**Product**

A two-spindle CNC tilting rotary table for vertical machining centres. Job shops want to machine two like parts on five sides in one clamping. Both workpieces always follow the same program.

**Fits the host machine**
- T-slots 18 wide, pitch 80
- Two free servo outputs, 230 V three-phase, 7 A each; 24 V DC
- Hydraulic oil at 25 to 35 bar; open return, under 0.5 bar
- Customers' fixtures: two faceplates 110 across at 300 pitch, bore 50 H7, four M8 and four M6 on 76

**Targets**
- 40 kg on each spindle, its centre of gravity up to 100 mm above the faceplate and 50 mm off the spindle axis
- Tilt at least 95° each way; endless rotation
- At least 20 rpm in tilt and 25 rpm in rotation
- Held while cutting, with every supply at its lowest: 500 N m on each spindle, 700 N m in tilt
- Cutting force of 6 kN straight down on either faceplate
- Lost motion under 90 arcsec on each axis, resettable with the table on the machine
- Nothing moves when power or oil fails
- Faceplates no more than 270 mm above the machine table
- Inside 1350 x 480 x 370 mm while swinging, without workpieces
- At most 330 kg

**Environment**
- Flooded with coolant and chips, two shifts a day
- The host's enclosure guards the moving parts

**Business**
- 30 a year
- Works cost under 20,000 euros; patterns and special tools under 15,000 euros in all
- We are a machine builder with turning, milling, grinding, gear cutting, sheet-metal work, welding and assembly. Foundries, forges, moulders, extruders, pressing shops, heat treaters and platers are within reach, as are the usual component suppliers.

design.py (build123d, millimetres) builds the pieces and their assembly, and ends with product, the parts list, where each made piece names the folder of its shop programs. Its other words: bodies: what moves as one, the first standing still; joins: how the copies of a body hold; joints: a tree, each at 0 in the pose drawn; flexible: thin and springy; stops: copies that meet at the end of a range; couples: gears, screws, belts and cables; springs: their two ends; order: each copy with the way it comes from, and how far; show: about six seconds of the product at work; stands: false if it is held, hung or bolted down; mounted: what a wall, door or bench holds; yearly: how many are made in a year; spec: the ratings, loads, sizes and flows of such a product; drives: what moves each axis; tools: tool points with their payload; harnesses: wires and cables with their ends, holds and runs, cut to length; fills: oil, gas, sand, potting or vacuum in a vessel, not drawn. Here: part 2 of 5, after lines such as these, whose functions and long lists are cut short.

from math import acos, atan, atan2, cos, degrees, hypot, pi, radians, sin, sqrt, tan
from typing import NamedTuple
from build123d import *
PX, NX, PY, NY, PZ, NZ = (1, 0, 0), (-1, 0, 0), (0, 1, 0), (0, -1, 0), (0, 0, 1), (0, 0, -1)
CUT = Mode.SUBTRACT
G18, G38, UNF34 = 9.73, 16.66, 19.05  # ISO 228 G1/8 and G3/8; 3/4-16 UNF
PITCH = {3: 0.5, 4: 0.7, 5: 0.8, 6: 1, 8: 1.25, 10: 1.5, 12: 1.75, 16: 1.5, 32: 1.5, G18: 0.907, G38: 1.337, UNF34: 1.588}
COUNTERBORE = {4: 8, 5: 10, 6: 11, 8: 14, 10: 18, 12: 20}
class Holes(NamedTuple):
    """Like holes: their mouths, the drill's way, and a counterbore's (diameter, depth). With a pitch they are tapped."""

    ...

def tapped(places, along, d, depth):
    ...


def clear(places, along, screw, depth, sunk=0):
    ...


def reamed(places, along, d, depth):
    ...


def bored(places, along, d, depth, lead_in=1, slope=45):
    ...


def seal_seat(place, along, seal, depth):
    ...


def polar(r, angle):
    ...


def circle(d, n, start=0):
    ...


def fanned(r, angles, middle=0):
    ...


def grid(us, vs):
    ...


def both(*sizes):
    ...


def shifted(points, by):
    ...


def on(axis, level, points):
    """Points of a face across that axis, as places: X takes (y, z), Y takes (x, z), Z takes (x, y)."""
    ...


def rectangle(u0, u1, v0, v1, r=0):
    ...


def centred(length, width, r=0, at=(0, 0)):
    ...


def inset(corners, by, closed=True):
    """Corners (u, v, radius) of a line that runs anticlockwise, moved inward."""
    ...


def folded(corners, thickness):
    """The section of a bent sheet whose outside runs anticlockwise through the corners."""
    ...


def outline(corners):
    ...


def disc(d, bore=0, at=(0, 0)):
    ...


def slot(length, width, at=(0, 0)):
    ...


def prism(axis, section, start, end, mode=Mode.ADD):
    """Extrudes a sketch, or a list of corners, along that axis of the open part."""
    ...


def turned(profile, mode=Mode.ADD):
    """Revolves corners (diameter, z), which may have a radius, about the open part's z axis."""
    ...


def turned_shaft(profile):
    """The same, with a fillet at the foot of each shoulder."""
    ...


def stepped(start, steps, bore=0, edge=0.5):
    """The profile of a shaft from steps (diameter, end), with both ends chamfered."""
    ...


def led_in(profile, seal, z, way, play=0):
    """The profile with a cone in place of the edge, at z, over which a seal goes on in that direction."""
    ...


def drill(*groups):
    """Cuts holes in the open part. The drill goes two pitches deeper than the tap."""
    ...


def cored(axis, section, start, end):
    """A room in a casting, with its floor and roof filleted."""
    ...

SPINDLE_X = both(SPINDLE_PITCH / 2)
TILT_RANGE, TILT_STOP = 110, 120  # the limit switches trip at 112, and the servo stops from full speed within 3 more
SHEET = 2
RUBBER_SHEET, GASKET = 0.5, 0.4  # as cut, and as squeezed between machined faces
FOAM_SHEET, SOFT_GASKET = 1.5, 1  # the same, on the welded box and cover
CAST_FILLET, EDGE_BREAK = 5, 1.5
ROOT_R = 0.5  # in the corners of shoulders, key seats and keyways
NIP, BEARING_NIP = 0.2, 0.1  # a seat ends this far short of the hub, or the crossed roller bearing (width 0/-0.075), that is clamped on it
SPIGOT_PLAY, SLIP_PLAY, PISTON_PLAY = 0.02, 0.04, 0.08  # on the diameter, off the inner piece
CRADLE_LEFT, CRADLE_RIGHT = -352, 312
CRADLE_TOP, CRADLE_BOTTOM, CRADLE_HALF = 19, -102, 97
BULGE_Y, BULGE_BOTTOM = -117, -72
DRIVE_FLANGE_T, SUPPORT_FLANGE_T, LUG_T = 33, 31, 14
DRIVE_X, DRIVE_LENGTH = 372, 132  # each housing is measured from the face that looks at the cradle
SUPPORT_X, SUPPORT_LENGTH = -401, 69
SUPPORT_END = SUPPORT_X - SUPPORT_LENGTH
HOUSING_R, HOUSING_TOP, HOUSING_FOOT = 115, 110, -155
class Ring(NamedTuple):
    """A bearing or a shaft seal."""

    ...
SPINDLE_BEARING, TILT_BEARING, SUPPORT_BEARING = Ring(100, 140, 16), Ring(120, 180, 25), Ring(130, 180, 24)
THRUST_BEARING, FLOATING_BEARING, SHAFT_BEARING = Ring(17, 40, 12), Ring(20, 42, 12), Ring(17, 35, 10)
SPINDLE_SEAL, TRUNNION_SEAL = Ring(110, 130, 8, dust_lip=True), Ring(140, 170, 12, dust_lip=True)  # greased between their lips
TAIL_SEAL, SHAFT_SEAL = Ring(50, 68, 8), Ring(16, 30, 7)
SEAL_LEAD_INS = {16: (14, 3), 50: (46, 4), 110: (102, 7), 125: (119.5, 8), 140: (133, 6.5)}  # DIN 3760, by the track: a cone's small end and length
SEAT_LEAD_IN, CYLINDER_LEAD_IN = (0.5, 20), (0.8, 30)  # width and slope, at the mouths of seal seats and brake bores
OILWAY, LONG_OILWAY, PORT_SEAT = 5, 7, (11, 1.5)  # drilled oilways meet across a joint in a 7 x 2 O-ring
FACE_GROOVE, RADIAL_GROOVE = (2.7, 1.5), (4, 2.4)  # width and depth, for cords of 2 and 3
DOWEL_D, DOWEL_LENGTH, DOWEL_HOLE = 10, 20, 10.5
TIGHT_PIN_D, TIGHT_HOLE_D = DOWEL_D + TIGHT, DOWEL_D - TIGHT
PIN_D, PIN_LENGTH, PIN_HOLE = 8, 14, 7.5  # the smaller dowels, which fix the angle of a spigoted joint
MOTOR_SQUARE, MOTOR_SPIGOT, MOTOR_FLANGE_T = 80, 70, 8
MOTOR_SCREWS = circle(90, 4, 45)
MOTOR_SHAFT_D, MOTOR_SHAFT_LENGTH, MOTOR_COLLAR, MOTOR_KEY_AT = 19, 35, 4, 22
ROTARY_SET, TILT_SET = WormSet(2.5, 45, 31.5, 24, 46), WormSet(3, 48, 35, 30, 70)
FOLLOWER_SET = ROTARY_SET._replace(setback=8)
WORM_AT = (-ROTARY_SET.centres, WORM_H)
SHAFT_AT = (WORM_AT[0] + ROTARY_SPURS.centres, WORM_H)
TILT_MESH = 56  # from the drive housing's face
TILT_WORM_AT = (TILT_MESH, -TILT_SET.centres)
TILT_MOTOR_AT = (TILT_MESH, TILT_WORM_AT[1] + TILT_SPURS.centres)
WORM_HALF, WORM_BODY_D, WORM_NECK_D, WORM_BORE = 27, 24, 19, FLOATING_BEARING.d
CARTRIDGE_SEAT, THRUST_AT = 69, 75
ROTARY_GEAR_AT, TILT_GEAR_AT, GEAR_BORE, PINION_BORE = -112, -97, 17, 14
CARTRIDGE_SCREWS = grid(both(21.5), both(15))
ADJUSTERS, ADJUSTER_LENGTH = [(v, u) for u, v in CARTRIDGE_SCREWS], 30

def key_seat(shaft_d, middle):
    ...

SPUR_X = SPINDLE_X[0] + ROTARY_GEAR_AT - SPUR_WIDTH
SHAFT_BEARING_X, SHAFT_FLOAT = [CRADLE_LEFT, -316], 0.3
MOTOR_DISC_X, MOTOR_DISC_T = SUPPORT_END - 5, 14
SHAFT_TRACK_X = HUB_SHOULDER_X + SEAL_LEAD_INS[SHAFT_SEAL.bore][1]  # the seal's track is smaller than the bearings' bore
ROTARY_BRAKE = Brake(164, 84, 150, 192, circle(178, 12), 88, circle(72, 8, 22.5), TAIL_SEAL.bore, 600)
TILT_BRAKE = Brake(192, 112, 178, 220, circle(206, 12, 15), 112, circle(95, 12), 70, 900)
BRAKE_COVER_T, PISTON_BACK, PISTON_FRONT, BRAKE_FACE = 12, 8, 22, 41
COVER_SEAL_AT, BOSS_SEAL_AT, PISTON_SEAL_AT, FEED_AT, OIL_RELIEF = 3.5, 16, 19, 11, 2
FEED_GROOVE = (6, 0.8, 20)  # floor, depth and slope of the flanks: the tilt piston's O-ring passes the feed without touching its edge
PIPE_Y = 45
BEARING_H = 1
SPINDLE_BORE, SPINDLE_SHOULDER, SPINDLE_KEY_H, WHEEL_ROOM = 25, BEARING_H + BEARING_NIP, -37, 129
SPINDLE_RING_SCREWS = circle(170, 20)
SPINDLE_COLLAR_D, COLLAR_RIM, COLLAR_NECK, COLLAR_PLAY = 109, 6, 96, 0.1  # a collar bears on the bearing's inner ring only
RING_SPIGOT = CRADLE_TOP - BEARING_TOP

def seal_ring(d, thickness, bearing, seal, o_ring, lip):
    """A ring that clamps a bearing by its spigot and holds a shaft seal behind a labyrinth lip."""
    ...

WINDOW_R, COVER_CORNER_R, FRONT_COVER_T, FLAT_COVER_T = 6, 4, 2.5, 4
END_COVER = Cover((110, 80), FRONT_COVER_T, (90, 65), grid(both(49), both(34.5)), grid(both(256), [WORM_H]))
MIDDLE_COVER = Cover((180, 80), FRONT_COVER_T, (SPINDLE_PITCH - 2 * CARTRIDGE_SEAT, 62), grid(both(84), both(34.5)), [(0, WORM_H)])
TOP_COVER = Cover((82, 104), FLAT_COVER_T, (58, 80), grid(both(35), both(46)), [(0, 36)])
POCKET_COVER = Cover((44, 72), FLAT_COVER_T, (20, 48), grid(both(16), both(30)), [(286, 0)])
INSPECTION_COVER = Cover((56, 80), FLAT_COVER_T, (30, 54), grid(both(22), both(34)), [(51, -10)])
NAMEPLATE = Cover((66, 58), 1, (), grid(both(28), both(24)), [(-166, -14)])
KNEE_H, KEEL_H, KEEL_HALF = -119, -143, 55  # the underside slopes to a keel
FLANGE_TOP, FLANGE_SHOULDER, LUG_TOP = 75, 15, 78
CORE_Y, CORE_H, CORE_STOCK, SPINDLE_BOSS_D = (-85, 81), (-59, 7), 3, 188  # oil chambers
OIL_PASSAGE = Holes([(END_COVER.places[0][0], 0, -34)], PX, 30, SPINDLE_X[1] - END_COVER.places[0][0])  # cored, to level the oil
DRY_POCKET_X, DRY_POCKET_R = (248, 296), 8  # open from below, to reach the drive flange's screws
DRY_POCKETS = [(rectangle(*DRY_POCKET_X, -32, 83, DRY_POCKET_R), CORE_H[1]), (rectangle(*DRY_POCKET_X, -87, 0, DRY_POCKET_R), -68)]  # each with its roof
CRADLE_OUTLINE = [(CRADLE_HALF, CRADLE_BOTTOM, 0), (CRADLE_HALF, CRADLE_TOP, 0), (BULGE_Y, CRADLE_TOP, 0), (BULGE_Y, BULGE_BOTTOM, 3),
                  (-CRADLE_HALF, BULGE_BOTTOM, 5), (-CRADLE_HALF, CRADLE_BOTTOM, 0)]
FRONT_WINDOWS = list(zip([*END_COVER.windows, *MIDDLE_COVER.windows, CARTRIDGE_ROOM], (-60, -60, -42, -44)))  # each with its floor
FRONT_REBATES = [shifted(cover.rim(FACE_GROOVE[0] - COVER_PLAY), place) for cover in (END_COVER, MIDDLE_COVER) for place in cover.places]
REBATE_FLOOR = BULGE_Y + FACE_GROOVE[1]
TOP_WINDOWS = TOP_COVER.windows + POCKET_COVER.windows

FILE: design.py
LUG_SCREWS = [(-42, 27), (42, 27), (-10, 62), (-75, -114), (75, -114), (-10, -128)]
LUG_DOWELS = [(41, 50), (-45, -125)]  # above and below the cradle, where a reamer gets at them
END_SCREWS = grid([-70, -5, 60], [-85]) + [(-15, -12), (5, -8), (25, -12)]
END_DOWELS = [(-38, -85), (82, -50)]
BRAKE_FEED_AT, FEED_X, FEED_BOSS_D = (PIPE_Y, 0), -314, 24
CABLE_WAY_Y, CABLE_WAY_H, CABLE_WAY_D = 24, (-122, 18), 12
GLAND_PITCH, GLAND_LENGTH = 1.5, 22  # an M12 gland shuts each end of the cable's way
FILL_PLUGS, DRAIN_PLUGS, CRADLE_SIGHT = [(0, -32), (-258, 39)], grid(both(112), [-33]), (SPINDLE_X[1], -33)
HOSE_CLIP_HOLE = (-283, 47)  # blind, for the clip of a fixture's hose
PAN_X, PAN_TOP = (-361, 333), -87
PAN_SCREWS = grid([0, *both(62, 201, 272)], [-95])
PAN_END_SCREWS = grid([-345, 325], [-110])
CRADLE_END_HOLES = clear(on("X", DRY_POCKET_X[1], END_SCREWS), PX, 10, CRADLE_RIGHT - DRY_POCKET_X[1])
LUG_HOLES = clear(on("X", CRADLE_LEFT + LUG_T, LUG_SCREWS), NX, 8, LUG_T)
LUG_GLAND_PORT = Holes([(CRADLE_LEFT + LUG_T, CABLE_WAY_Y, CABLE_WAY_H[0])], NX, CABLE_WAY_D, LUG_T, GLAND_PITCH)
FEED_PORT = tapped([(FEED_X, PIPE_Y, CRADLE_BOTTOM - BRAKE_COVER_T)], PZ, G18, 10)
FEED_OILWAY = Holes(FEED_PORT.places, PZ, 8.5, BRAKE_COVER_T - CRADLE_BOTTOM + 4)
FILL_PORTS = tapped(on("Z", CRADLE_TOP, FILL_PLUGS), NZ, G18, CRADLE_TOP - CORE_H[1])
DRAIN_PORTS = tapped(on("Y", BULGE_Y, DRAIN_PLUGS), PY, G18, 10)
CRADLE_SIGHT_PORT = tapped(on("Y", BULGE_Y, [CRADLE_SIGHT]), PY, G38, 13)
FRONT_COVER_TAPS = tapped(on("Y", BULGE_Y, END_COVER.taps + MIDDLE_COVER.taps), PY, 4, 9)
TOP_COVER_TAPS = tapped(on("Z", CRADLE_TOP, TOP_COVER.taps + POCKET_COVER.taps), NZ, 4, 8)
NAMEPLATE_TAPS = tapped(on("Y", BULGE_Y, NAMEPLATE.taps), PY, 3, 6)
HOME_POST_TAP = tapped([(-290, 11, CRADLE_BOTTOM)], PZ, 5, 8)
CARTRIDGE_TAPS = [tapped(on("X", x + CARTRIDGE_SEAT - gearing.setback, shifted(pattern, WORM_AT)), NX, 5, 17)  # the follower's lie crosswise, clear of its wheel
                  for x, gearing, pattern in zip(SPINDLE_X, (ROTARY_SET, FOLLOWER_SET), (CARTRIDGE_SCREWS, ADJUSTERS))]
CRADLE_WORM_BORE = bored(on("X", CRADLE_LEFT, [WORM_AT]), PX, WORM_BORE, CRADLE_RIGHT - CRADLE_LEFT)
CRADLE_WORM_MOUTH = bored(on("X", CRADLE_RIGHT, [WORM_AT]), NX, WORM_BORE, 2)
SPINDLE_BORES = [
    bored(on("Z", CRADLE_TOP, grid(SPINDLE_X, [0])), NZ, SPINDLE_BEARING.d, CRADLE_TOP - BEARING_H),
    bored(on("Z", CRADLE_BOTTOM, grid(SPINDLE_X, [0])), PZ, ROTARY_BRAKE.bore, BRAKE_FACE, *CYLINDER_LEAD_IN),
    bored(on("Z", CRADLE_TOP, grid(SPINDLE_X, [0])), NZ, WHEEL_ROOM, CRADLE_TOP - CRADLE_BOTTOM, lead_in=0),
]
SHAFT_BORES = [
    bored(on("X", CRADLE_LEFT, [SHAFT_AT]), PX, SHAFT_BEARING.d, SHAFT_BEARING_X[1] + SHAFT_BEARING.width + SHAFT_FLOAT - CRADLE_LEFT, lead_in=0.5),
    bored(on("X", CRADLE_LEFT, [SHAFT_AT]), PX, SHAFT_SEAL.d, SPUR_X - CRADLE_LEFT, lead_in=0),
]
CRADLE_HOLES = [
    CRADLE_END_HOLES, HOME_POST_TAP, LUG_HOLES, FEED_PORT, FILL_PORTS, DRAIN_PORTS, CRADLE_SIGHT_PORT, FRONT_COVER_TAPS, TOP_COVER_TAPS, NAMEPLATE_TAPS,
    tapped(on("Z", CRADLE_TOP, [p for x in SPINDLE_X for p in shifted(SPINDLE_RING_SCREWS, (x, 0))]), NZ, 5, 9),
    tapped(on("Z", CRADLE_BOTTOM, [p for x in SPINDLE_X for p in shifted(ROTARY_BRAKE.cover_screws, (x, 0))]), PZ, 6, 11),
    tapped(on("Y", -CRADLE_HALF, PAN_SCREWS + PAN_END_SCREWS[:1]), PY, 5, 10),
    tapped(on("Y", CRADLE_HALF, PAN_SCREWS + PAN_END_SCREWS[:1]), NY, 5, 10),
    tapped(on("Z", CRADLE_TOP, [HOSE_CLIP_HOLE]), NZ, 4, 6),
    reamed(on("X", CRADLE_LEFT, LUG_DOWELS), PX, TIGHT_HOLE_D, LUG_T),
    reamed(on("X", CRADLE_RIGHT, END_DOWELS), NX, DOWEL_D, DOWEL_HOLE),
    Holes(DRAIN_PORTS.places, PY, 8, 35),
    Holes(CRADLE_SIGHT_PORT.places, PY, 12, 35),
    Holes(on("X", CRADLE_LEFT, [BRAKE_FEED_AT]), PX, OILWAY - 1, FEED_X - CRADLE_LEFT, counterbore=PORT_SEAT),
    LUG_GLAND_PORT,
]


def flange_outline(top, shoulder):
    side = [(KEEL_HALF, KEEL_H, 4), (CRADLE_HALF, KNEE_H, 4), (CRADLE_HALF, shoulder, 0), (CRADLE_HALF - top + shoulder, top, 10)]
    return side + [(-y, h, r) for y, h, r in side[::-1]]


def oil_chambers():
    """The cored rooms beside the spindle bosses."""
    with BuildSketch() as chambers:
        for cover in (END_COVER, MIDDLE_COVER):
            with Locations((cover.places[0][0], sum(CORE_Y) / 2)):
                Rectangle(cover.opening[0] - 2 * CORE_STOCK, CORE_Y[1] - CORE_Y[0])
        with Locations(*grid(SPINDLE_X, [0])):
            Circle(SPINDLE_BOSS_D / 2, mode=CUT)
        fillet(chambers.vertices(), WINDOW_R)
    return [cored("Z", face, *CORE_H) for face in chambers.faces()]


def long_edges(front, back, top, width):
    """Sections of the chamfers along a top face's front and back edges."""
    return [[(y - side * width, top), (y, top - width), (y, top)] for y, side in ((front, -1), (back, 1))]


def make_cradle():
    chambers = oil_chambers()
    with BuildPart() as cradle:
        prism("X", CRADLE_OUTLINE, CRADLE_LEFT, CRADLE_RIGHT)
        for edge in long_edges(BULGE_Y, CRADLE_HALF, CRADLE_TOP, EDGE_BREAK):
            prism("X", edge, CRADLE_LEFT, CRADLE_RIGHT, CUT)
        prism("X", flange_outline(LUG_TOP, CRADLE_TOP), CRADLE_LEFT, CRADLE_LEFT + LUG_T)
        prism("Z", disc(FEED_BOSS_D, at=(FEED_X, PIPE_Y)), CRADLE_BOTTOM - BRAKE_COVER_T, CRADLE_BOTTOM)
        add(chambers, mode=CUT)
        for pocket, roof in DRY_POCKETS:
            prism("Z", pocket, CRADLE_BOTTOM, roof, CUT)
        for window, floor in FRONT_WINDOWS:
            prism("Y", window, BULGE_Y, floor, CUT)
        for rebate in FRONT_REBATES:
            prism("Y", rebate, BULGE_Y, REBATE_FLOOR, CUT)
        for window in TOP_WINDOWS:
            prism("Z", window, CORE_H[1], CRADLE_TOP, CUT)
        drill(*SPINDLE_BORES, *SHAFT_BORES, CRADLE_WORM_BORE, CRADLE_WORM_MOUTH, *CRADLE_HOLES, *CARTRIDGE_TAPS, FEED_OILWAY, OIL_PASSAGE)
    return cradle.part


TRUNNION_SPIGOT = (60, 5)
DRIVE_FLANGE_SCREWS = circle(120, 12) + circle(100, 4, 45)
DRIVE_FLANGE_HOLES = clear(on("Z", 0, DRIVE_FLANGE_SCREWS), PZ, 8, DRIVE_FLANGE_T, sunk=9)
DRIVE_FLANGE_RECESS = bored([(0, 0, DRIVE_FLANGE_T)], NZ, TRUNNION_SPIGOT[0], TRUNNION_SPIGOT[1] + 1)
DRIVE_FLANGE_FIXINGS = [tapped(on("Z", 0, END_SCREWS), PZ, 10, 21), reamed(on("Z", 0, END_DOWELS), PZ, DOWEL_D, DOWEL_HOLE)]
SHOULDER_HOLE = Holes([(-90, 28, 13)], NY, 5, 20, PITCH[5], (9, 11))
FLANGE_PAN_TAPS = [tapped([(side * CRADLE_HALF, PAN_END_SCREWS[1][1], PAN_END_SCREWS[1][0] - CRADLE_RIGHT)], (-side, 0, 0), 5, 10) for side in (-1, 1)]
FLANGE_RECESS, SUPPORT_FLANGE_SCREWS, SHAFT_O_RING, SHAFT_HOLE = 7, circle(120, 6, 15), 37, 22
SUPPORT_FLANGE_HOLES = clear(on("Z", 0, SUPPORT_FLANGE_SCREWS), NZ, 8, SUPPORT_FLANGE_T, sunk=9)
SUPPORT_FLANGE_RECESS = bored([(0, 0, -SUPPORT_FLANGE_T)], PZ, SEAL_LEAD_INS[TRUNNION_SEAL.bore][0], FLANGE_RECESS, 2, 30)  # its mouth clears the seal's cone
CABLE_CHANNEL_DEPTH = 20
NOSE_PIN, TAIL_PIN = polar(55, 165), polar(50, -15)  # in the support trunnion's ends, to keep the motor in line with the drive shaft
SUPPORT_FLANGE_FIXINGS = [
    tapped(on("Z", 0, LUG_SCREWS), NZ, 8, 18),
    reamed(on("Z", 0, LUG_DOWELS), NZ, TIGHT_HOLE_D, DOWEL_HOLE),
    Holes(on("Z", 0, [SHAFT_AT]), NZ, SHAFT_HOLE, SUPPORT_FLANGE_T - FLANGE_RECESS, counterbore=(30, 2)),  # clear of the bearing's inner ring
    Holes(on("Z", 0, [BRAKE_FEED_AT]), NZ, OILWAY, SUPPORT_FLANGE_T - FLANGE_RECESS),
    Holes([(CABLE_WAY_Y, CABLE_WAY_H[1], 0)], NZ, CABLE_WAY_D, SUPPORT_FLANGE_T - FLANGE_RECESS),
]
SUPPORT_FLANGE_PIN_HOLE = reamed(on("Z", FLANGE_RECESS - SUPPORT_FLANGE_T, [NOSE_PIN]), PZ, PIN_D, PIN_HOLE)
FLANGE_OUTLINE = flange_outline(FLANGE_TOP, FLANGE_SHOULDER)
PAN_GAP = 0.5
PAN_DRAINS = Holes(on("Z", KEEL_H - PAN_GAP, grid([0, *both(280)], [0])), NZ, 10, SHEET)  # for coolant
PAN_SIDE = [(KEEL_HALF, KEEL_H - PAN_GAP, SHEET), (CRADLE_HALF, KNEE_H - PAN_GAP, SHEET), (CRADLE_HALF, PAN_TOP, 0)]
PAN_OUTLINE = inset([(-y, h, r) for y, h, r in PAN_SIDE[::-1]] + PAN_SIDE, -SHEET, closed=False)


def make_drive_flange():
    with BuildPart() as flange:
        prism("Z", FLANGE_OUTLINE, 0, DRIVE_FLANGE_T)
        drill(DRIVE_FLANGE_RECESS, DRIVE_FLANGE_HOLES, *DRIVE_FLANGE_FIXINGS, SHOULDER_HOLE, *FLANGE_PAN_TAPS)
    return flange.part


def cable_channel():
    low, high = CABLE_WAY_H
    return slot(high - low + CABLE_WAY_D + 1, CABLE_WAY_D + 1, (CABLE_WAY_Y, (low + high) / 2))


def face_groove(o_ring, at=(0, 0)):
    return disc(o_ring + 2 * FACE_GROOVE[0], o_ring, at)


def make_support_flange():
    with BuildPart() as flange:
        prism("Z", FLANGE_OUTLINE, -SUPPORT_FLANGE_T, 0)
        prism("Z", face_groove(SHAFT_O_RING, SHAFT_AT), -FACE_GROOVE[1], 0, CUT)
        prism("Z", cable_channel(), -CABLE_CHANNEL_DEPTH, 0, CUT)
        drill(SUPPORT_FLANGE_RECESS, SUPPORT_FLANGE_HOLES, *SUPPORT_FLANGE_FIXINGS, SUPPORT_FLANGE_PIN_HOLE)
    return flange.part


def make_pan():
    with BuildPart() as pan:
        prism("X", folded(PAN_OUTLINE, SHEET), *PAN_X)
        drill(clear(on("Y", -CRADLE_HALF - SHEET, PAN_SCREWS + PAN_END_SCREWS), PY, 5, 2 * (CRADLE_HALF + SHEET)), PAN_DRAINS)
    return pan.part


# ---------------------------------------------------------------- Drive head

TRUNNION_RING_D, TRUNNION_RING_T, TRUNNION_RING_SEAL, TRUNNION_RING_CIRCLE, NOTCH_DEPTH = 214, 15, 183, 198, 7
TRUNNION_RING_SCREWS = circle(TRUNNION_RING_CIRCLE, 20)
TRUNNION_RING_HOLES = clear(on("Z", TRUNNION_RING_T - NOTCH_DEPTH, TRUNNION_RING_SCREWS), NZ, 6, TRUNNION_RING_T)
TRUNNION_X = CRADLE_RIGHT + DRIVE_FLANGE_T
TILT_BEARING_END, TILT_WHEEL_ROOM = RING_SPIGOT + TILT_BEARING.width, 164
DRIVE_FRONT, MOTOR_FACE_Y, MOTOR_FACE_HALF = -111, -140, 76
GEAR_ROOM_FLOOR = -86
GEAR_ROOMS = [(98, TILT_WORM_AT), (48, TILT_MOTOR_AT), (24, (TILT_MESH + 20, -131))]  # diameter and middle, for gear, pinion and sump
MOTOR_PLATE_T = 14
TILT_MOTOR_Y = TILT_GEAR_AT - MOTOR_SHAFT_LENGTH
PLATE_FLOOR = TILT_MOTOR_Y + MOTOR_PLATE_T + GASKET
MOTOR_PLATE = rectangle(-58, 58, -147, 32, 16)  # about the plane of the mesh
MOTOR_PLATE_SCREWS = grid(both(47), [-134, 22]) + grid(both(50), [-50])
MOTOR_COVER_SCREWS = grid(both(69), [-147, 103])
OIL_ROOM = (35, 76, -100, 20)  # cored above the wheel
OIL_ROOM_H = (-20, 98)
WORM_ROOM, WORM_ROOM_H = centred(46, 70, WINDOW_R, (TILT_MESH, 0)), (-118, -60)  # cored round the worm's thread
WORM_WELL_D, WORM_O_RING, WORM_COVER_D, WORM_COVER_SCREWS = 70, 73, 96, circle(86, 4, 45)
DRIVE_FEET, DRIVE_DOWELS = grid([20, 103], both(88)), [(20, -64), (103, 64)]
DRIVE_LIFTING_HOLE, DRIVE_FILL, DRIVE_FILLER = (83, -70), (58, -86), (-87, 94)
DRIVE_SIGHT = (-106, -65)  # in the outer end: the oil covers the worm, and stands 26 under the motor's shaft seal
DRIVE_DRAIN = (TILT_MESH + 22, -138)
GALLERY_Y, GALLERY_Z = -44, 18
DRIVE_FILL_PORT = tapped(on("Z", HOUSING_TOP, [DRIVE_FILL]), NZ, G18, HOUSING_TOP - OIL_ROOM_H[1])
DRIVE_DRAIN_PORT = tapped(on("Y", HOUSING_R, [DRIVE_DRAIN]), NY, G18, 10)
DRIVE_FILLER_PORT = tapped(on("X", 0, [DRIVE_FILLER]), PX, G38, 13)
DRIVE_SIGHT_PORT = tapped(on("X", DRIVE_LENGTH, [DRIVE_SIGHT]), NX, G38, 13)
INSPECTION_TAPS = tapped(on("Z", HOUSING_TOP, INSPECTION_COVER.taps), NZ, 4, 8)
WORM_COVER_HOLES = clear(on("Z", 0, WORM_COVER_SCREWS), PZ, 4, FLAT_COVER_T)
WORM_COVER_TAPS = tapped(on("Y", HOUSING_R, shifted(WORM_COVER_SCREWS, TILT_WORM_AT)), NY, 4, 8)
MOTOR_PLATE_TAPS = tapped(on("Y", PLATE_FLOOR, shifted(MOTOR_PLATE_SCREWS, (TILT_MESH, 0))), PY, 6, 13)
MOTOR_COVER_TAPS = tapped(on("Y", MOTOR_FACE_Y, shifted(MOTOR_COVER_SCREWS, (TILT_MESH, 0))), PY, 6, 13)
TILT_WHEEL_BORES = [
    bored([(0, 0, 0)], PX, TILT_WHEEL_ROOM, DRIVE_LENGTH, lead_in=0),
    bored([(0, 0, 0)], PX, TILT_BEARING.d, TILT_BEARING_END),
    bored([(DRIVE_LENGTH, 0, 0)], NX, TILT_BRAKE.bore, BRAKE_FACE, *CYLINDER_LEAD_IN),
]
TILT_WORM_BORES = [
    bored(on("Y", HOUSING_R, [TILT_WORM_AT]), NY, WORM_WELL_D, HOUSING_R - CARTRIDGE_SEAT, lead_in=0),
    bored(on("Y", CARTRIDGE_SEAT, [TILT_WORM_AT]), NY, WORM_BORE, CARTRIDGE_SEAT - GEAR_ROOM_FLOOR),
]
OIL_RETURN = Holes(DRIVE_DRAIN_PORT.places, NY, LONG_OILWAY, HOUSING_R - GEAR_ROOM_FLOOR + 4)  # from the gear room's sump to the drain
TILT_BRAKE_FEED = Holes([(DRIVE_LENGTH - FEED_AT, GALLERY_Y, HOUSING_FOOT)], PZ, OILWAY, 78)
DRIVE_HOUSING_HOLES = [
    DRIVE_FILL_PORT, DRIVE_DRAIN_PORT, DRIVE_FILLER_PORT, DRIVE_SIGHT_PORT, INSPECTION_TAPS, WORM_COVER_TAPS, MOTOR_PLATE_TAPS, MOTOR_COVER_TAPS,
    tapped(on("X", 0, TRUNNION_RING_SCREWS), PX, 6, 14),
    tapped(on("X", DRIVE_LENGTH, TILT_BRAKE.cover_screws), NX, 6, 11),
    tapped(on("Y", CARTRIDGE_SEAT, shifted(CARTRIDGE_SCREWS, TILT_WORM_AT)), NY, 5, 17),
    tapped(on("Z", HOUSING_FOOT, DRIVE_FEET), PZ, 12, 20),
    tapped(on("Z", HOUSING_TOP, [DRIVE_LIFTING_HOLE]), NZ, 8, 14),
    reamed(on("Z", HOUSING_FOOT, DRIVE_DOWELS), PZ, TIGHT_HOLE_D, DOWEL_HOLE),
    Holes(DRIVE_FILLER_PORT.places, PX, LONG_OILWAY, OIL_ROOM[0] + 2 * CAST_FILLET),
    Holes(DRIVE_SIGHT_PORT.places, NX, 12, 42),
]


def gear_room():
    """The tilt gears' room with its sump, about the plane of the mesh."""
    with BuildSketch() as room:
        for d, (x, h) in GEAR_ROOMS:
            with Locations((x - TILT_MESH, h)):
                Circle(d / 2)
    return room.sketch


def housing_outline(front):
    """A round back about the tilt axis with a flat top; square to the front if that is given."""
    with BuildSketch() as side:
        Circle(HOUSING_R)
        Rectangle(2 * HOUSING_R, -HOUSING_FOOT, align=(Align.CENTER, Align.MAX))
        if front:
            Rectangle(HOUSING_R, HOUSING_R, align=(Align.MAX, Align.MIN))
        add(outline(rectangle(front or -2 * HOUSING_R, 2 * HOUSING_R, HOUSING_FOOT, HOUSING_TOP)), mode=Mode.INTERSECT)
    return side.sketch


def oil_rooms():
    return [cored("Z", rectangle(*OIL_ROOM, WINDOW_R), *OIL_ROOM_H), cored("Z", WORM_ROOM, *WORM_ROOM_H)]


def feed_groove():
    """The section (r, x) of the groove round the brake's bore, into which its feed opens."""
    (floor, depth, slope), r, x = FEED_GROOVE, TILT_BRAKE.bore / 2, DRIVE_LENGTH - FEED_AT
    mouth = floor + 4 * depth / tan(radians(slope))
    return [(r - depth, x - mouth / 2), (r + depth, x - floor / 2), (r + depth, x + floor / 2), (r - depth, x + mouth / 2)]


def make_drive_housing():
    rooms = oil_rooms()
    with BuildPart() as housing:
        prism("X", housing_outline(DRIVE_FRONT), 0, DRIVE_LENGTH)
        prism("Y", rectangle(TILT_MESH - MOTOR_FACE_HALF, TILT_MESH + MOTOR_FACE_HALF, HOUSING_FOOT, HOUSING_TOP), MOTOR_FACE_Y, DRIVE_FRONT)
        add(rooms, mode=CUT)
        prism("Z", INSPECTION_COVER.windows[0], OIL_ROOM_H[1] - CAST_FILLET, HOUSING_TOP, CUT)
        prism("Y", shifted(MOTOR_PLATE, (TILT_MESH, 0)), MOTOR_FACE_Y, PLATE_FLOOR, CUT)
        prism("Y", Pos(TILT_MESH, 0) * gear_room(), PLATE_FLOOR, GEAR_ROOM_FLOOR, CUT)
        drill(*TILT_WHEEL_BORES, *TILT_WORM_BORES, *DRIVE_HOUSING_HOLES, OIL_RETURN, TILT_BRAKE_FEED)
        revolve(outline([(x, r) for r, x in feed_groove()]), Axis.X, mode=CUT)
    return housing.part


def make_trunnion_ring():
    with BuildPart() as ring:
        seal_ring(TRUNNION_RING_D, TRUNNION_RING_T, TILT_BEARING, TRUNNION_SEAL, TRUNNION_RING_SEAL, TRUNNION_SEAL.width)
        with BuildSketch(Plane.XY.offset(TRUNNION_RING_T)), PolarLocations(TRUNNION_RING_D / 2, len(TRUNNION_RING_SCREWS)):
            SlotCenterToCenter(TRUNNION_RING_D - TRUNNION_RING_CIRCLE, COUNTERBORE[6])
        extrude(amount=-NOTCH_DEPTH, mode=CUT)
        drill(TRUNNION_RING_HOLES)
    return ring.part


TRUNNION_FACE = DRIVE_X - TRUNNION_X
TRUNNION_SHOULDER, TRUNNION_END = TRUNNION_FACE + TILT_BEARING_END - BEARING_NIP, TRUNNION_FACE + DRIVE_LENGTH - BRAKE_FACE + 6
TRUNNION_KEY_AT, TILT_COLLAR_D = TRUNNION_FACE + 66, 133
TRUNNION_FLANGE_TAPS = tapped(on("Z", 0, DRIVE_FLANGE_SCREWS), PZ, 8, 14)
TRUNNION_WHEEL_TAPS = tapped(on("Z", TRUNNION_SHOULDER, TILT_BRAKE.hub_screws), NZ, 8, 14)


def make_drive_trunnion():
    spigot_d, spigot = TRUNNION_SPIGOT
    steps = [(spigot_d - SPIGOT_PLAY, 0), (TRUNNION_SEAL.bore, TRUNNION_FACE + RING_SPIGOT), (TILT_BEARING.slip_seat, TRUNNION_SHOULDER),
             (TILT_BRAKE.shaft_d, TRUNNION_END)]
    with BuildPart() as trunnion:
        turned_shaft(led_in(stepped(-spigot, steps, edge=1), TRUNNION_SEAL, 0, 1))
        key_seat(TILT_BRAKE.shaft_d, TRUNNION_KEY_AT)
        drill(TRUNNION_FLANGE_TAPS, TRUNNION_WHEEL_TAPS)
    return trunnion.part


def make_tilt_collar():
    height = TILT_MESH - TILT_SET.width / 2 - TILT_BEARING_END
    with BuildPart() as collar:
        turned(stepped(0, [(TILT_COLLAR_D, height)], TILT_BRAKE.shaft_d + COLLAR_PLAY))
        chamfer(collar.edges().filter_by(GeomType.CIRCLE).sort_by(SortBy.RADIUS)[:2], ROOT_R)
        drill(TILT_BRAKE.hub_holes(0, height))
    return collar.part


def make_worm_cover():
    with BuildPart() as plate:
        prism("Z", disc(WORM_COVER_D), 0, FLAT_COVER_T)
        prism("Z", face_groove(WORM_O_RING), 0, FACE_GROOVE[1], CUT)
        drill(WORM_COVER_HOLES)
    return plate.part


# Each motor's leads end in two metal sockets on a bracket beside it, where the host's cables are plugged in
BRACKET_WIDTH, BRACKET_SECTION = 24, [(0, 60, 0), (0, 0, 2 * SHEET), (34, 0, 0)]
BRACKET_SCREWS, BRACKET_SOCKETS = (12, 26), (18, 46)  # along the foot, and up the shelf
SOCKET_THREAD, SOCKET_DEPTH = 16, 20
BRACKET_HOLES = clear(on("Z", SHEET, grid([0], BRACKET_SCREWS)), NZ, 5, SHEET)
SOCKET_HOLES = Holes(on("Y", 0, grid([0], BRACKET_SOCKETS)), PY, SOCKET_THREAD + 0.3, SHEET)
TILT_BRACKET_AT, BRACKET_POST_LENGTH = (-52.5, -60), 15


def make_socket_bracket():
    with BuildPart() as bracket:
        prism("X", folded(BRACKET_SECTION, SHEET), *both(BRACKET_WIDTH / 2))
        drill(BRACKET_HOLES, SOCKET_HOLES)
    return bracket.part


MOTOR_PLATE_RIM = inset(MOTOR_PLATE, 0.05)  # within this play the plate is set to the spur gears' backlash
MOTOR_PLATE_SEAT = bored([(0, TILT_MOTOR_AT[1], MOTOR_PLATE_T)], NZ, MOTOR_SPIGOT, MOTOR_PLATE_T, lead_in=0.5)  # servo 80 input
MOTOR_O_RING = 73  # it shuts the oil bath behind the motor's face, whose screws end blind
GEAR_SCREW_POCKET = Holes([(0, TILT_WORM_AT[1], 0)], PZ, 30, 4)
BRACKET_POST_TAPS = tapped(on("Z", MOTOR_PLATE_T, shifted([(0, -along) for along in BRACKET_SCREWS], TILT_BRACKET_AT)), NZ, 5, 8)
MOTOR_PLATE_HOLES = [
    clear(on("Z", MOTOR_PLATE_T, MOTOR_PLATE_SCREWS), NZ, 6, MOTOR_PLATE_T),
    tapped(on("Z", MOTOR_PLATE_T, shifted(MOTOR_SCREWS, (0, TILT_MOTOR_AT[1]))), NZ, 6, 9.5),
    BRACKET_POST_TAPS,
]


def make_motor_plate():
    with BuildPart() as plate:
        prism("Z", MOTOR_PLATE_RIM, 0, MOTOR_PLATE_T)
        prism("Z", face_groove(MOTOR_O_RING, (0, TILT_MOTOR_AT[1])), MOTOR_PLATE_T - FACE_GROOVE[1], MOTOR_PLATE_T, CUT)
        drill(MOTOR_PLATE_SEAT, GEAR_SCREW_POCKET, *MOTOR_PLATE_HOLES)
    return plate.part


def make_plate_gasket():
    with BuildPart() as gasket:
        prism("Z", inset(MOTOR_PLATE, 0.5), 0, RUBBER_SHEET)
        prism("Z", gear_room(), 0, RUBBER_SHEET, CUT)
        drill(clear(on("Z", 0, MOTOR_PLATE_SCREWS), PZ, 6, RUBBER_SHEET))
    return gasket.part


# The tilt motor's cover: (x, h) about the plane of the mesh, z forward from its gasket
COVER_LENGTH, COVER_FLANGE_T = 137, 4
COVER_OUTLINE = [(74, 93, 14), (0, 120, 150), (-74, 93, 14), (-74, -130, 6), (-50, -154, 6), (50, -154, 6), (74, -130, 6)]
COVER_SEAMS = [(74, 20, 0), (-20, -154, 0)]
COVER_SHELL, COVER_FLOOR = [COVER_SEAMS[0], *COVER_OUTLINE[:5], COVER_SEAMS[1]], [COVER_SEAMS[1], *COVER_OUTLINE[5:], COVER_SEAMS[0]]
COVER_HOOD_AT = (60, 94)  # h and z on the right wall
HOOD_WIDTH, HOOD_OUT, HOOD_BOTTOM, HOOD_TOP, HOOD_R = 38, 47, -27, 21, 40
HOOD_FLANGE, HOOD_FLANGE_T, HOOD_SCREWS = rectangle(-36, 36, HOOD_BOTTOM, 25, 4), 5, grid(both(28), both(16))
HOOD_OPENING = rectangle(-15, 15, -19, 15, 5)
HOOD_ROOMS = [(HOOD_OPENING, 22), (rectangle(-15, 15, -19, 5, 5), 35)]  # each with its depth: the host's cables turn in here
HOOD_HOLES = clear(on("Z", 0, HOOD_SCREWS), PZ, 5, HOOD_FLANGE_T)
CONDUIT_PORT = tapped([(0, HOOD_BOTTOM, 26)], PY, 32, 8)  # M32 x 1.5 for the host machine's conduit; its M12 plugs pass
CONDUIT_WAY = Holes(CONDUIT_PORT.places, PY, 29, 22)
CLINCH_HOLE = 6.4  # a hood's screws go into nuts clinched in the wall, and earth it by serrated washers
DRAIN_HOLE, DRAIN_BORE = 10, 4  # a one-way drain in the floor of box and cover lets out leaks, and the purge air that comes by the conduit
COVER_DRAIN = Holes([(15, COVER_SEAMS[1][1], 70)], PY, DRAIN_HOLE, SHEET)


def hood_cutout(wall):
    """The opening and nuts' holes behind a hood, in the sheet whose outer face is that plane. The cut edge stands back from the cables."""
    extrude(wall * outline(inset(HOOD_OPENING, -2)), amount=SHEET, dir=-wall.z_dir, mode=CUT)
    drill(Holes([wall.from_local_coords(p) for p in on("Z", 0, HOOD_SCREWS)], -wall.z_dir, CLINCH_HOLE, SHEET))


COVER_WALL = Plane((COVER_OUTLINE[0][0], *COVER_HOOD_AT), x_dir=NZ, z_dir=PX)


def make_cover_shell():
    with BuildPart() as shell:
        prism("Z", folded(COVER_SHELL, SHEET), COVER_FLANGE_T, COVER_LENGTH - SHEET)
        hood_cutout(COVER_WALL)
    return shell.part


def make_cover_floor():
    with BuildPart() as floor:
        prism("Z", folded(COVER_FLOOR, SHEET), COVER_FLANGE_T, COVER_LENGTH - SHEET)
        drill(COVER_DRAIN)
    return floor.part


def make_cover_front():
    with BuildPart() as front:
        prism("Z", COVER_OUTLINE, 0, SHEET)
    return front.part


def cover_frame(thickness):
    with BuildPart() as flange:
        prism("Z", rectangle(-MOTOR_FACE_HALF, MOTOR_FACE_HALF, HOUSING_FOOT, HOUSING_TOP + 0.5, 2), 0, thickness)
        prism("Z", inset(COVER_OUTLINE, 6), 0, thickness, CUT)
        drill(clear(on("Z", 0, MOTOR_COVER_SCREWS), PZ, 6, thickness))
    return flange.part


def make_cover_flange():
    return cover_frame(COVER_FLANGE_T)


def make_cover_gasket():
    return cover_frame(FOAM_SHEET)


def make_cable_hood():
    with BuildPart() as hood:
        prism("Z", HOOD_FLANGE, 0, HOOD_FLANGE_T)
        prism("X", [(HOOD_BOTTOM, 0), (HOOD_TOP, 0), (HOOD_TOP, HOOD_OUT, HOOD_R), (HOOD_BOTTOM, HOOD_OUT)], -HOOD_WIDTH / 2, HOOD_WIDTH / 2)
        for room, depth in HOOD_ROOMS:
            prism("Z", room, 0, depth, CUT)
        drill(HOOD_HOLES, CONDUIT_PORT, CONDUIT_WAY)
    return hood.part


def make_hood_gasket():
    with BuildPart() as gasket:
        prism("Z", HOOD_FLANGE, 0, RUBBER_SHEET)
        prism("Z", HOOD_OPENING, 0, RUBBER_SHEET, CUT)
        drill(HOOD_HOLES)
    return gasket.part


# ---------------------------------------------------------------- Support: x from its inner face

BOSS_LENGTH, TOE_X, TOE_H, TOE_FILLET = 14, -8, -128, 3
SUPPORT_TOP_X, SUPPORT_TOP_PITCH, SUPPORT_FRONT_HOLE = -31, 28, (-24, -139)  # a lifting hole between two smaller ones, and one at the foot
SUPPORT_FLOAT = 0.5  # each way, for the bearing's outer ring: the drive head alone places the cradle
SUPPORT_SHOULDER = -RING_SPIGOT - SUPPORT_FLOAT
SUPPORT_BEARING_END = SUPPORT_SHOULDER - SUPPORT_BEARING.width
RETAINER_GROOVE = (127.7, 2.6)  # for a light snap ring SW 130: the bearing floats, and puts no thrust on it
DISTRIBUTOR_LAND, DISTRIBUTOR_START, DISTRIBUTOR_GROOVE, DISTRIBUTOR_SEALS = 125, -36, -47.5, (-41, -54)
WEEP_SEAL, WEEP_WIDTH = Ring(DISTRIBUTOR_LAND, 140, 7), 3.5  # a lip seal shuts the box off from a drained groove behind the outer seal
WEEP_GROOVE = WEEP_SEAL.width + WEEP_WIDTH / 2 - SUPPORT_LENGTH
DISTRIBUTOR_D = DISTRIBUTOR_LAND + 0.3
SLIPPER_GROOVE = (2.2, 129.9)  # width and diameter, for a swivel seal of the narrow series on a shaft of 125
# An O-ring presses each filled PTFE seal onto the turning land. With the spindles clamped, the two drag 25 N m of the tilt's 228
SLIPPER_T, SLIPPER_WIDTH, SLIPPER_O_RING = 1, 2, (126.72, 1.78)
SUPPORT_FEET, SUPPORT_DOWELS = grid([-54, -28], both(95)), grid([-40], both(66))
PORT_H, ROTARY_PORT_Y = -124, 20
MANIFOLD_SCREWS = grid(both(52), [-101]) + grid(both(8), [-143])
SPACER_EARS, SPACER_EAR_D = fanned(100, both(90, 50), 90), 20
SPACER_SCREWS = grid(both(14), [100]) + SPACER_EARS + grid(both(88), [-50, -100]) + grid(both(76), [-144])
# The hard stop is a block, screwed and pinned to the housing's end. It lies in a rebate of the motor disc, whose ends meet it face to face
STOP_R, STOP_WIDTH, STOP_T, STOP_MIDDLE, STOP_ARC = 81, 16, 12, 45, 50
STOP_SCREWS, STOP_PINS = [0, *both(19)], both(9.5)  # degrees from its middle
STOP_PIN_LENGTH, STOP_REBATE_R, STOP_REBATE_DEPTH = 32, 4, STOP_T + MOTOR_DISC_X - SUPPORT_END + 0.5
STOP_HOLES = clear(on("Z", -STOP_T, fanned(STOP_R, STOP_SCREWS)), PZ, 6, STOP_T, sunk=6.5)
STOP_PIN_HOLES = reamed(on("Z", -STOP_T, fanned(STOP_R, STOP_PINS)), PZ, TIGHT_HOLE_D, STOP_T)
SUPPORT_PLUG_PORT = Holes([(DISTRIBUTOR_GROOVE, ROTARY_PORT_Y, HOUSING_FOOT)], PZ, G18, 11, PITCH[G18], (12, 1))
MANIFOLD_TAPS = tapped(on("X", -SUPPORT_LENGTH, MANIFOLD_SCREWS), PX, 6, 12)
SPACER_TAPS = tapped(on("X", -SUPPORT_LENGTH, SPACER_SCREWS), PX, 6, 15)
SUPPORT_HOUSING_BORES = [
    seal_seat((-SUPPORT_LENGTH, 0, 0), PX, WEEP_SEAL, WEEP_SEAL.width),
    bored([(DISTRIBUTOR_START, 0, 0)], NX, DISTRIBUTOR_D, SUPPORT_LENGTH + DISTRIBUTOR_START),
    bored([(0, 0, 0)], NX, TILT_WHEEL_ROOM, -DISTRIBUTOR_START, lead_in=0),
    bored([(0, 0, 0)], NX, SUPPORT_BEARING.d, SUPPORT_FLOAT - SUPPORT_BEARING_END),
]
DISTRIBUTOR_GROOVES = [(DISTRIBUTOR_GROOVE, 4, 132), *[(x, *SLIPPER_GROOVE) for x in DISTRIBUTOR_SEALS], (WEEP_GROOVE, WEEP_WIDTH, 136)]  # middle, width, diameter

DISTRIBUTOR_FEED = Holes(SUPPORT_PLUG_PORT.places, PZ, OILWAY - 1, 96)
# What weeps past either seal leaves at the back, and builds no pressure
LEAK_OFF_PORT = tapped(on("Y", HOUSING_R, [(-31.5, -79), (WEEP_GROOVE, -66)]), NY, G18, 10)
LEAK_OFF = Holes(LEAK_OFF_PORT.places, NY, 3, HOUSING_R - 5)
SUPPORT_HOUSING_HOLES = [
    SUPPORT_PLUG_PORT, LEAK_OFF_PORT, MANIFOLD_TAPS, SPACER_TAPS,
    tapped(on("X", 0, TRUNNION_RING_SCREWS), NX, 6, 14),
    tapped(on("Z", HOUSING_FOOT, SUPPORT_FEET), PZ, 12, 20),
    tapped([(SUPPORT_TOP_X, 0, HOUSING_TOP)], NZ, 8, 12),
    tapped(on("Y", -HOUSING_R, [SUPPORT_FRONT_HOLE]), PY, 6, 7),
    tapped(on("Z", HOUSING_TOP, grid([SUPPORT_TOP_X], both(SUPPORT_TOP_PITCH))), NZ, 5, 8),
    reamed(on("Z", HOUSING_FOOT, SUPPORT_DOWELS), PZ, TIGHT_HOLE_D, DOWEL_HOLE),
    tapped(on("X", -SUPPORT_LENGTH, fanned(STOP_R, STOP_SCREWS, STOP_MIDDLE)), PX, 6, 17),
    reamed(on("X", -SUPPORT_LENGTH, fanned(STOP_R, STOP_PINS, STOP_MIDDLE)), PX, TIGHT_HOLE_D, STOP_PIN_LENGTH - STOP_T + 0.5),
    Holes(on("X", -SUPPORT_LENGTH, grid([GALLERY_Y, ROTARY_PORT_Y], [PORT_H])), PX, OILWAY - 1, SUPPORT_LENGTH + DISTRIBUTOR_GROOVE),
    Holes([(DISTRIBUTOR_GROOVE, GALLERY_Y, HOUSING_FOOT)], PZ, OILWAY, PORT_H - HOUSING_FOOT + 4),
]
JAW_ROOM, TAIL_RECESS, TAIL_SPIGOT_D = 42, 3, SEAL_LEAD_INS[DISTRIBUTOR_LAND][0]
MOTOR_DISC_D, MOTOR_DISC_SCREWS = 176, [polar(50, a) for a in (-45, 15, 75, 135)]
MOTOR_DISC_HOLES = clear(on("Z", -MOTOR_DISC_T, MOTOR_DISC_SCREWS), PZ, 8, MOTOR_DISC_T)
# Only a dog's head comes within a switch's range of 4: the necks pass more than 7 away, the motor and its screws more than 8
DOG_BACK, DOG_NECK_R, DOG_R, DOG_WIDTH, DOG_SCREWS = 71, 81, 91, 18, grid([76], both(4.5))
DOG_HEAD, LIMIT_DOG_HEIGHT, HOME_DOG_HEIGHT = 12, 30, 45
DOG_OUTLINE, DOG_NECK = (rectangle(DOG_BACK, r, *both(DOG_WIDTH / 2)) for r in (DOG_R, DOG_NECK_R))
LIMIT_DOG_ANGLES, HOME_DOG_ANGLE = both(50), 180
SWINGING_POST, POST_D, POST_STUD = (38, 32), 12, (8, 10.5)  # the posts that carry the cable's loop
POST_RELIEF = (6.2, 2)  # diameter and width, behind the swinging post's thread
SUPPORT_TRUNNION_X = CRADLE_LEFT - SUPPORT_FLANGE_T + FLANGE_RECESS


def support_fillets():
    """The toe, and the cast fillets over it and under the bearing boss."""
    back, reach = -BOSS_LENGTH - 1, TOE_FILLET + 1
    with BuildPart() as fillets:
        revolve(outline([(back, 0), (reach - BOSS_LENGTH, 0), (reach - BOSS_LENGTH, HOUSING_R), (-BOSS_LENGTH, HOUSING_R, TOE_FILLET),
                         (-BOSS_LENGTH, HOUSING_R + reach), (back, HOUSING_R + reach)]), Axis.X)
        prism("X", rectangle(1 - HOUSING_R, HOUSING_R - 1, HOUSING_FOOT, 0), back, 0, Mode.INTERSECT)
        prism("Y", [(back, HOUSING_FOOT), (TOE_X, HOUSING_FOOT), (TOE_X, TOE_H), (-BOSS_LENGTH, TOE_H, TOE_FILLET), (-BOSS_LENGTH, TOE_H + reach),
                    (back, TOE_H + reach)], -HOUSING_R, HOUSING_R)
    return fillets.part


def make_support_housing():
    fillets = support_fillets()
    with BuildPart() as housing:
        prism("X", housing_outline(None), -SUPPORT_LENGTH, -BOSS_LENGTH)
        prism("X", disc(2 * HOUSING_R), -BOSS_LENGTH, 0)
        split(bisect_by=Plane.XY.offset(HOUSING_TOP), keep=Keep.BOTTOM)
        add(fillets)
        for x, width, d in DISTRIBUTOR_GROOVES:
            prism("X", disc(d), x - width / 2, x + width / 2, CUT)
        drill(*SUPPORT_HOUSING_BORES, *SUPPORT_HOUSING_HOLES, DISTRIBUTOR_FEED, LEAK_OFF)
    return housing.part


SUPPORT_NOSE, SUPPORT_TAIL = SUPPORT_TRUNNION_X - SUPPORT_X, MOTOR_DISC_X - TAIL_RECESS - SUPPORT_X
TAIL_CONE_AT, NOSE_CONE_AT = SUPPORT_TAIL + TAIL_RECESS, SUPPORT_NOSE - 4  # behind each end's spigot a cone leads the seals on
SUPPORT_TRUNNION_STEPS = [(TAIL_SPIGOT_D - SPIGOT_PLAY, TAIL_CONE_AT), (DISTRIBUTOR_LAND, DISTRIBUTOR_START + 1), (SUPPORT_BEARING.seat, SUPPORT_SHOULDER),
                          (TRUNNION_SEAL.bore, NOSE_CONE_AT), (SUPPORT_FLANGE_RECESS.d - SLIP_PLAY, SUPPORT_NOSE)]
COUPLING_ROOM = Holes(on("Z", SUPPORT_TAIL, [SHAFT_AT]), PZ, JAW_ROOM, SHAFT_TRACK_X - SUPPORT_X - SUPPORT_TAIL)
SHAFT_SEAL_SEAT = bored(on("Z", SUPPORT_TAIL + COUPLING_ROOM.depth, [SHAFT_AT]), PZ, SHAFT_SEAL.d, SHAFT_SEAL.width + 1)
NOSE_O_RING = 26  # round the shaft's hole, which holds gear oil as far as the seal
SUPPORT_NOSE_HOLES = [
    Holes(on("Z", SUPPORT_NOSE, [SHAFT_AT]), NZ, SHAFT_HOLE, SUPPORT_NOSE - SUPPORT_TAIL),
    Holes([(CABLE_WAY_Y, CABLE_WAY_H[1], SUPPORT_NOSE)], NZ, CABLE_WAY_D, SUPPORT_NOSE - SUPPORT_TAIL),
    Holes(on("Z", SUPPORT_NOSE, [BRAKE_FEED_AT]), NZ, LONG_OILWAY, SUPPORT_NOSE - DISTRIBUTOR_GROOVE + 3, counterbore=PORT_SEAT),
    tapped(on("Z", SUPPORT_NOSE, SUPPORT_FLANGE_SCREWS), NZ, 8, 17),
]
SUPPORT_TAIL_TAPS = tapped(on("Z", SUPPORT_TAIL, MOTOR_DISC_SCREWS), PZ, 8, 16)
SUPPORT_PIN_HOLES = [reamed([(*NOSE_PIN, SUPPORT_NOSE)], NZ, PIN_D, PIN_HOLE), reamed([(*TAIL_PIN, SUPPORT_TAIL)], PZ, PIN_D, PIN_HOLE)]
CROSS_OILWAY = Holes([(DISTRIBUTOR_D / 2, 0, DISTRIBUTOR_GROOVE)], NX, OILWAY - 1, DISTRIBUTOR_D / 2 - PIPE_Y, lead_in=1)  # countersunk, as it passes a seal


def make_support_trunnion():
    profile = stepped(SUPPORT_TAIL, SUPPORT_TRUNNION_STEPS)
    with BuildPart() as trunnion:
        turned_shaft(led_in(led_in(profile, WEEP_SEAL, TAIL_CONE_AT, 1, SPIGOT_PLAY), TRUNNION_SEAL, NOSE_CONE_AT, -1, SLIP_PLAY))
        prism("Z", disc(TRUNNION_SEAL.bore, RETAINER_GROOVE[0]), SUPPORT_BEARING_END - RETAINER_GROOVE[1], SUPPORT_BEARING_END, CUT)
        prism("Z", face_groove(NOSE_O_RING, SHAFT_AT), SUPPORT_NOSE - FACE_GROOVE[1], SUPPORT_NOSE, CUT)
        drill(*SUPPORT_NOSE_HOLES, COUPLING_ROOM, SHAFT_SEAL_SEAT, SUPPORT_TAIL_TAPS, *SUPPORT_PIN_HOLES, CROSS_OILWAY)
    return trunnion.part


def dog_screws(angle):
    return [tuple(Vector(point).rotate(Axis.Z, angle))[:2] for point in DOG_SCREWS]


MOTOR_DISC_PROFILE = stepped(-MOTOR_DISC_T, [(MOTOR_DISC_D, 0)])[:-1] + [(TAIL_SPIGOT_D, 0), (TAIL_SPIGOT_D, -TAIL_RECESS), (0, -TAIL_RECESS)]
MOTOR_DISC_SEAT = bored(on("Z", -MOTOR_DISC_T, [SHAFT_AT]), PZ, MOTOR_SPIGOT, 4, lead_in=0.5)  # servo 80 input
MOTOR_DISC_PIN_HOLE = reamed(on("Z", -TAIL_RECESS, [TAIL_PIN]), NZ, PIN_D, PIN_HOLE)
DISC_GLAND_PORT = Holes([(CABLE_WAY_Y, CABLE_WAY_H[1], -MOTOR_DISC_T)], PZ, CABLE_WAY_D, MOTOR_DISC_T - TAIL_RECESS, GLAND_PITCH)
POST_TAP = tapped(on("Z", -MOTOR_DISC_T, [SWINGING_POST]), PZ, POST_STUD[0], MOTOR_DISC_T - TAIL_RECESS)
WEEP_HOLE = Holes([(SHAFT_AT[0], -MOTOR_DISC_D / 2, -6.5)], PY, 4, 44)  # drains the coupling's room
MOTOR_DISC_FIXINGS = [
    tapped(on("Z", -MOTOR_DISC_T, shifted(MOTOR_SCREWS, SHAFT_AT)), PZ, 6, MOTOR_DISC_T),
    tapped(on("Z", -MOTOR_DISC_T, [p for a in (*LIMIT_DOG_ANGLES, HOME_DOG_ANGLE) for p in dog_screws(a)]), PZ, 4, MOTOR_DISC_T),
    DISC_GLAND_PORT, POST_TAP, WEEP_HOLE,
]


def ring_sector(inner, outer, arc, corner_r, middle=0):
    with BuildSketch() as sector:
        with BuildLine():
            rims = [CenterArc((0, 0), r, middle - arc / 2, arc) for r in (inner, outer)]
            for end in (0, 1):
                Line(rims[0] @ end, rims[1] @ end)
        make_face()
        fillet(sector.vertices(), corner_r)
    return sector.sketch


def stop_outline():
    return ring_sector(STOP_R - STOP_WIDTH / 2, STOP_R + STOP_WIDTH / 2, STOP_ARC, 1)


def stop_rebate():
    return ring_sector(STOP_R - STOP_WIDTH / 2 - STOP_REBATE_R, MOTOR_DISC_D / 2 + STOP_REBATE_R + 1, STOP_ARC + 2 * TILT_STOP, STOP_REBATE_R, STOP_MIDDLE)


def make_stop_block():
    with BuildPart() as block:
        prism("Z", stop_outline(), -STOP_T, 0)
        drill(STOP_HOLES, STOP_PIN_HOLES)
    return block.part


def make_motor_disc():
    with BuildPart() as plate:
        turned(MOTOR_DISC_PROFILE)
        prism("Z", stop_rebate(), -STOP_REBATE_DEPTH, 0, CUT)
        prism("Z", disc(JAW_ROOM, at=SHAFT_AT), -MOTOR_DISC_T, 0, CUT)
        drill(MOTOR_DISC_SEAT, MOTOR_DISC_HOLES, MOTOR_DISC_PIN_HOLE, *MOTOR_DISC_FIXINGS)
    return plate.part


def dog_holes(height):
    return clear(on("Z", 0, DOG_SCREWS), NZ, 4, height)


def switch_dog(height):
    with BuildPart() as dog:
        prism("Z", DOG_OUTLINE, -height, DOG_HEAD - height)
        prism("Z", DOG_NECK, DOG_HEAD - height, 0)
        drill(dog_holes(height))
    return dog.part


def make_limit_dog():
    return switch_dog(LIMIT_DOG_HEIGHT)


def make_home_dog():
    return switch_dog(HOME_DOG_HEIGHT)


# ---------------------------------------------------------------- Left box: (y, h), z along x from the spacer's outer face

BOX_FRONT, BOX_BACK, BOX_TOP, BOX_BOTTOM = -211, 115, 114, -192
BOX_OUTLINE = [(BOX_BACK, 70, 12), (36, BOX_TOP, 12), (BOX_FRONT, BOX_TOP, 45), (BOX_FRONT, -164, 12), (-178, BOX_BOTTOM, 12), (BOX_BACK, BOX_BOTTOM, 6)]
BOX_SEAMS = [(BOX_BACK, 20, 0), (-140, BOX_BOTTOM, 0)]
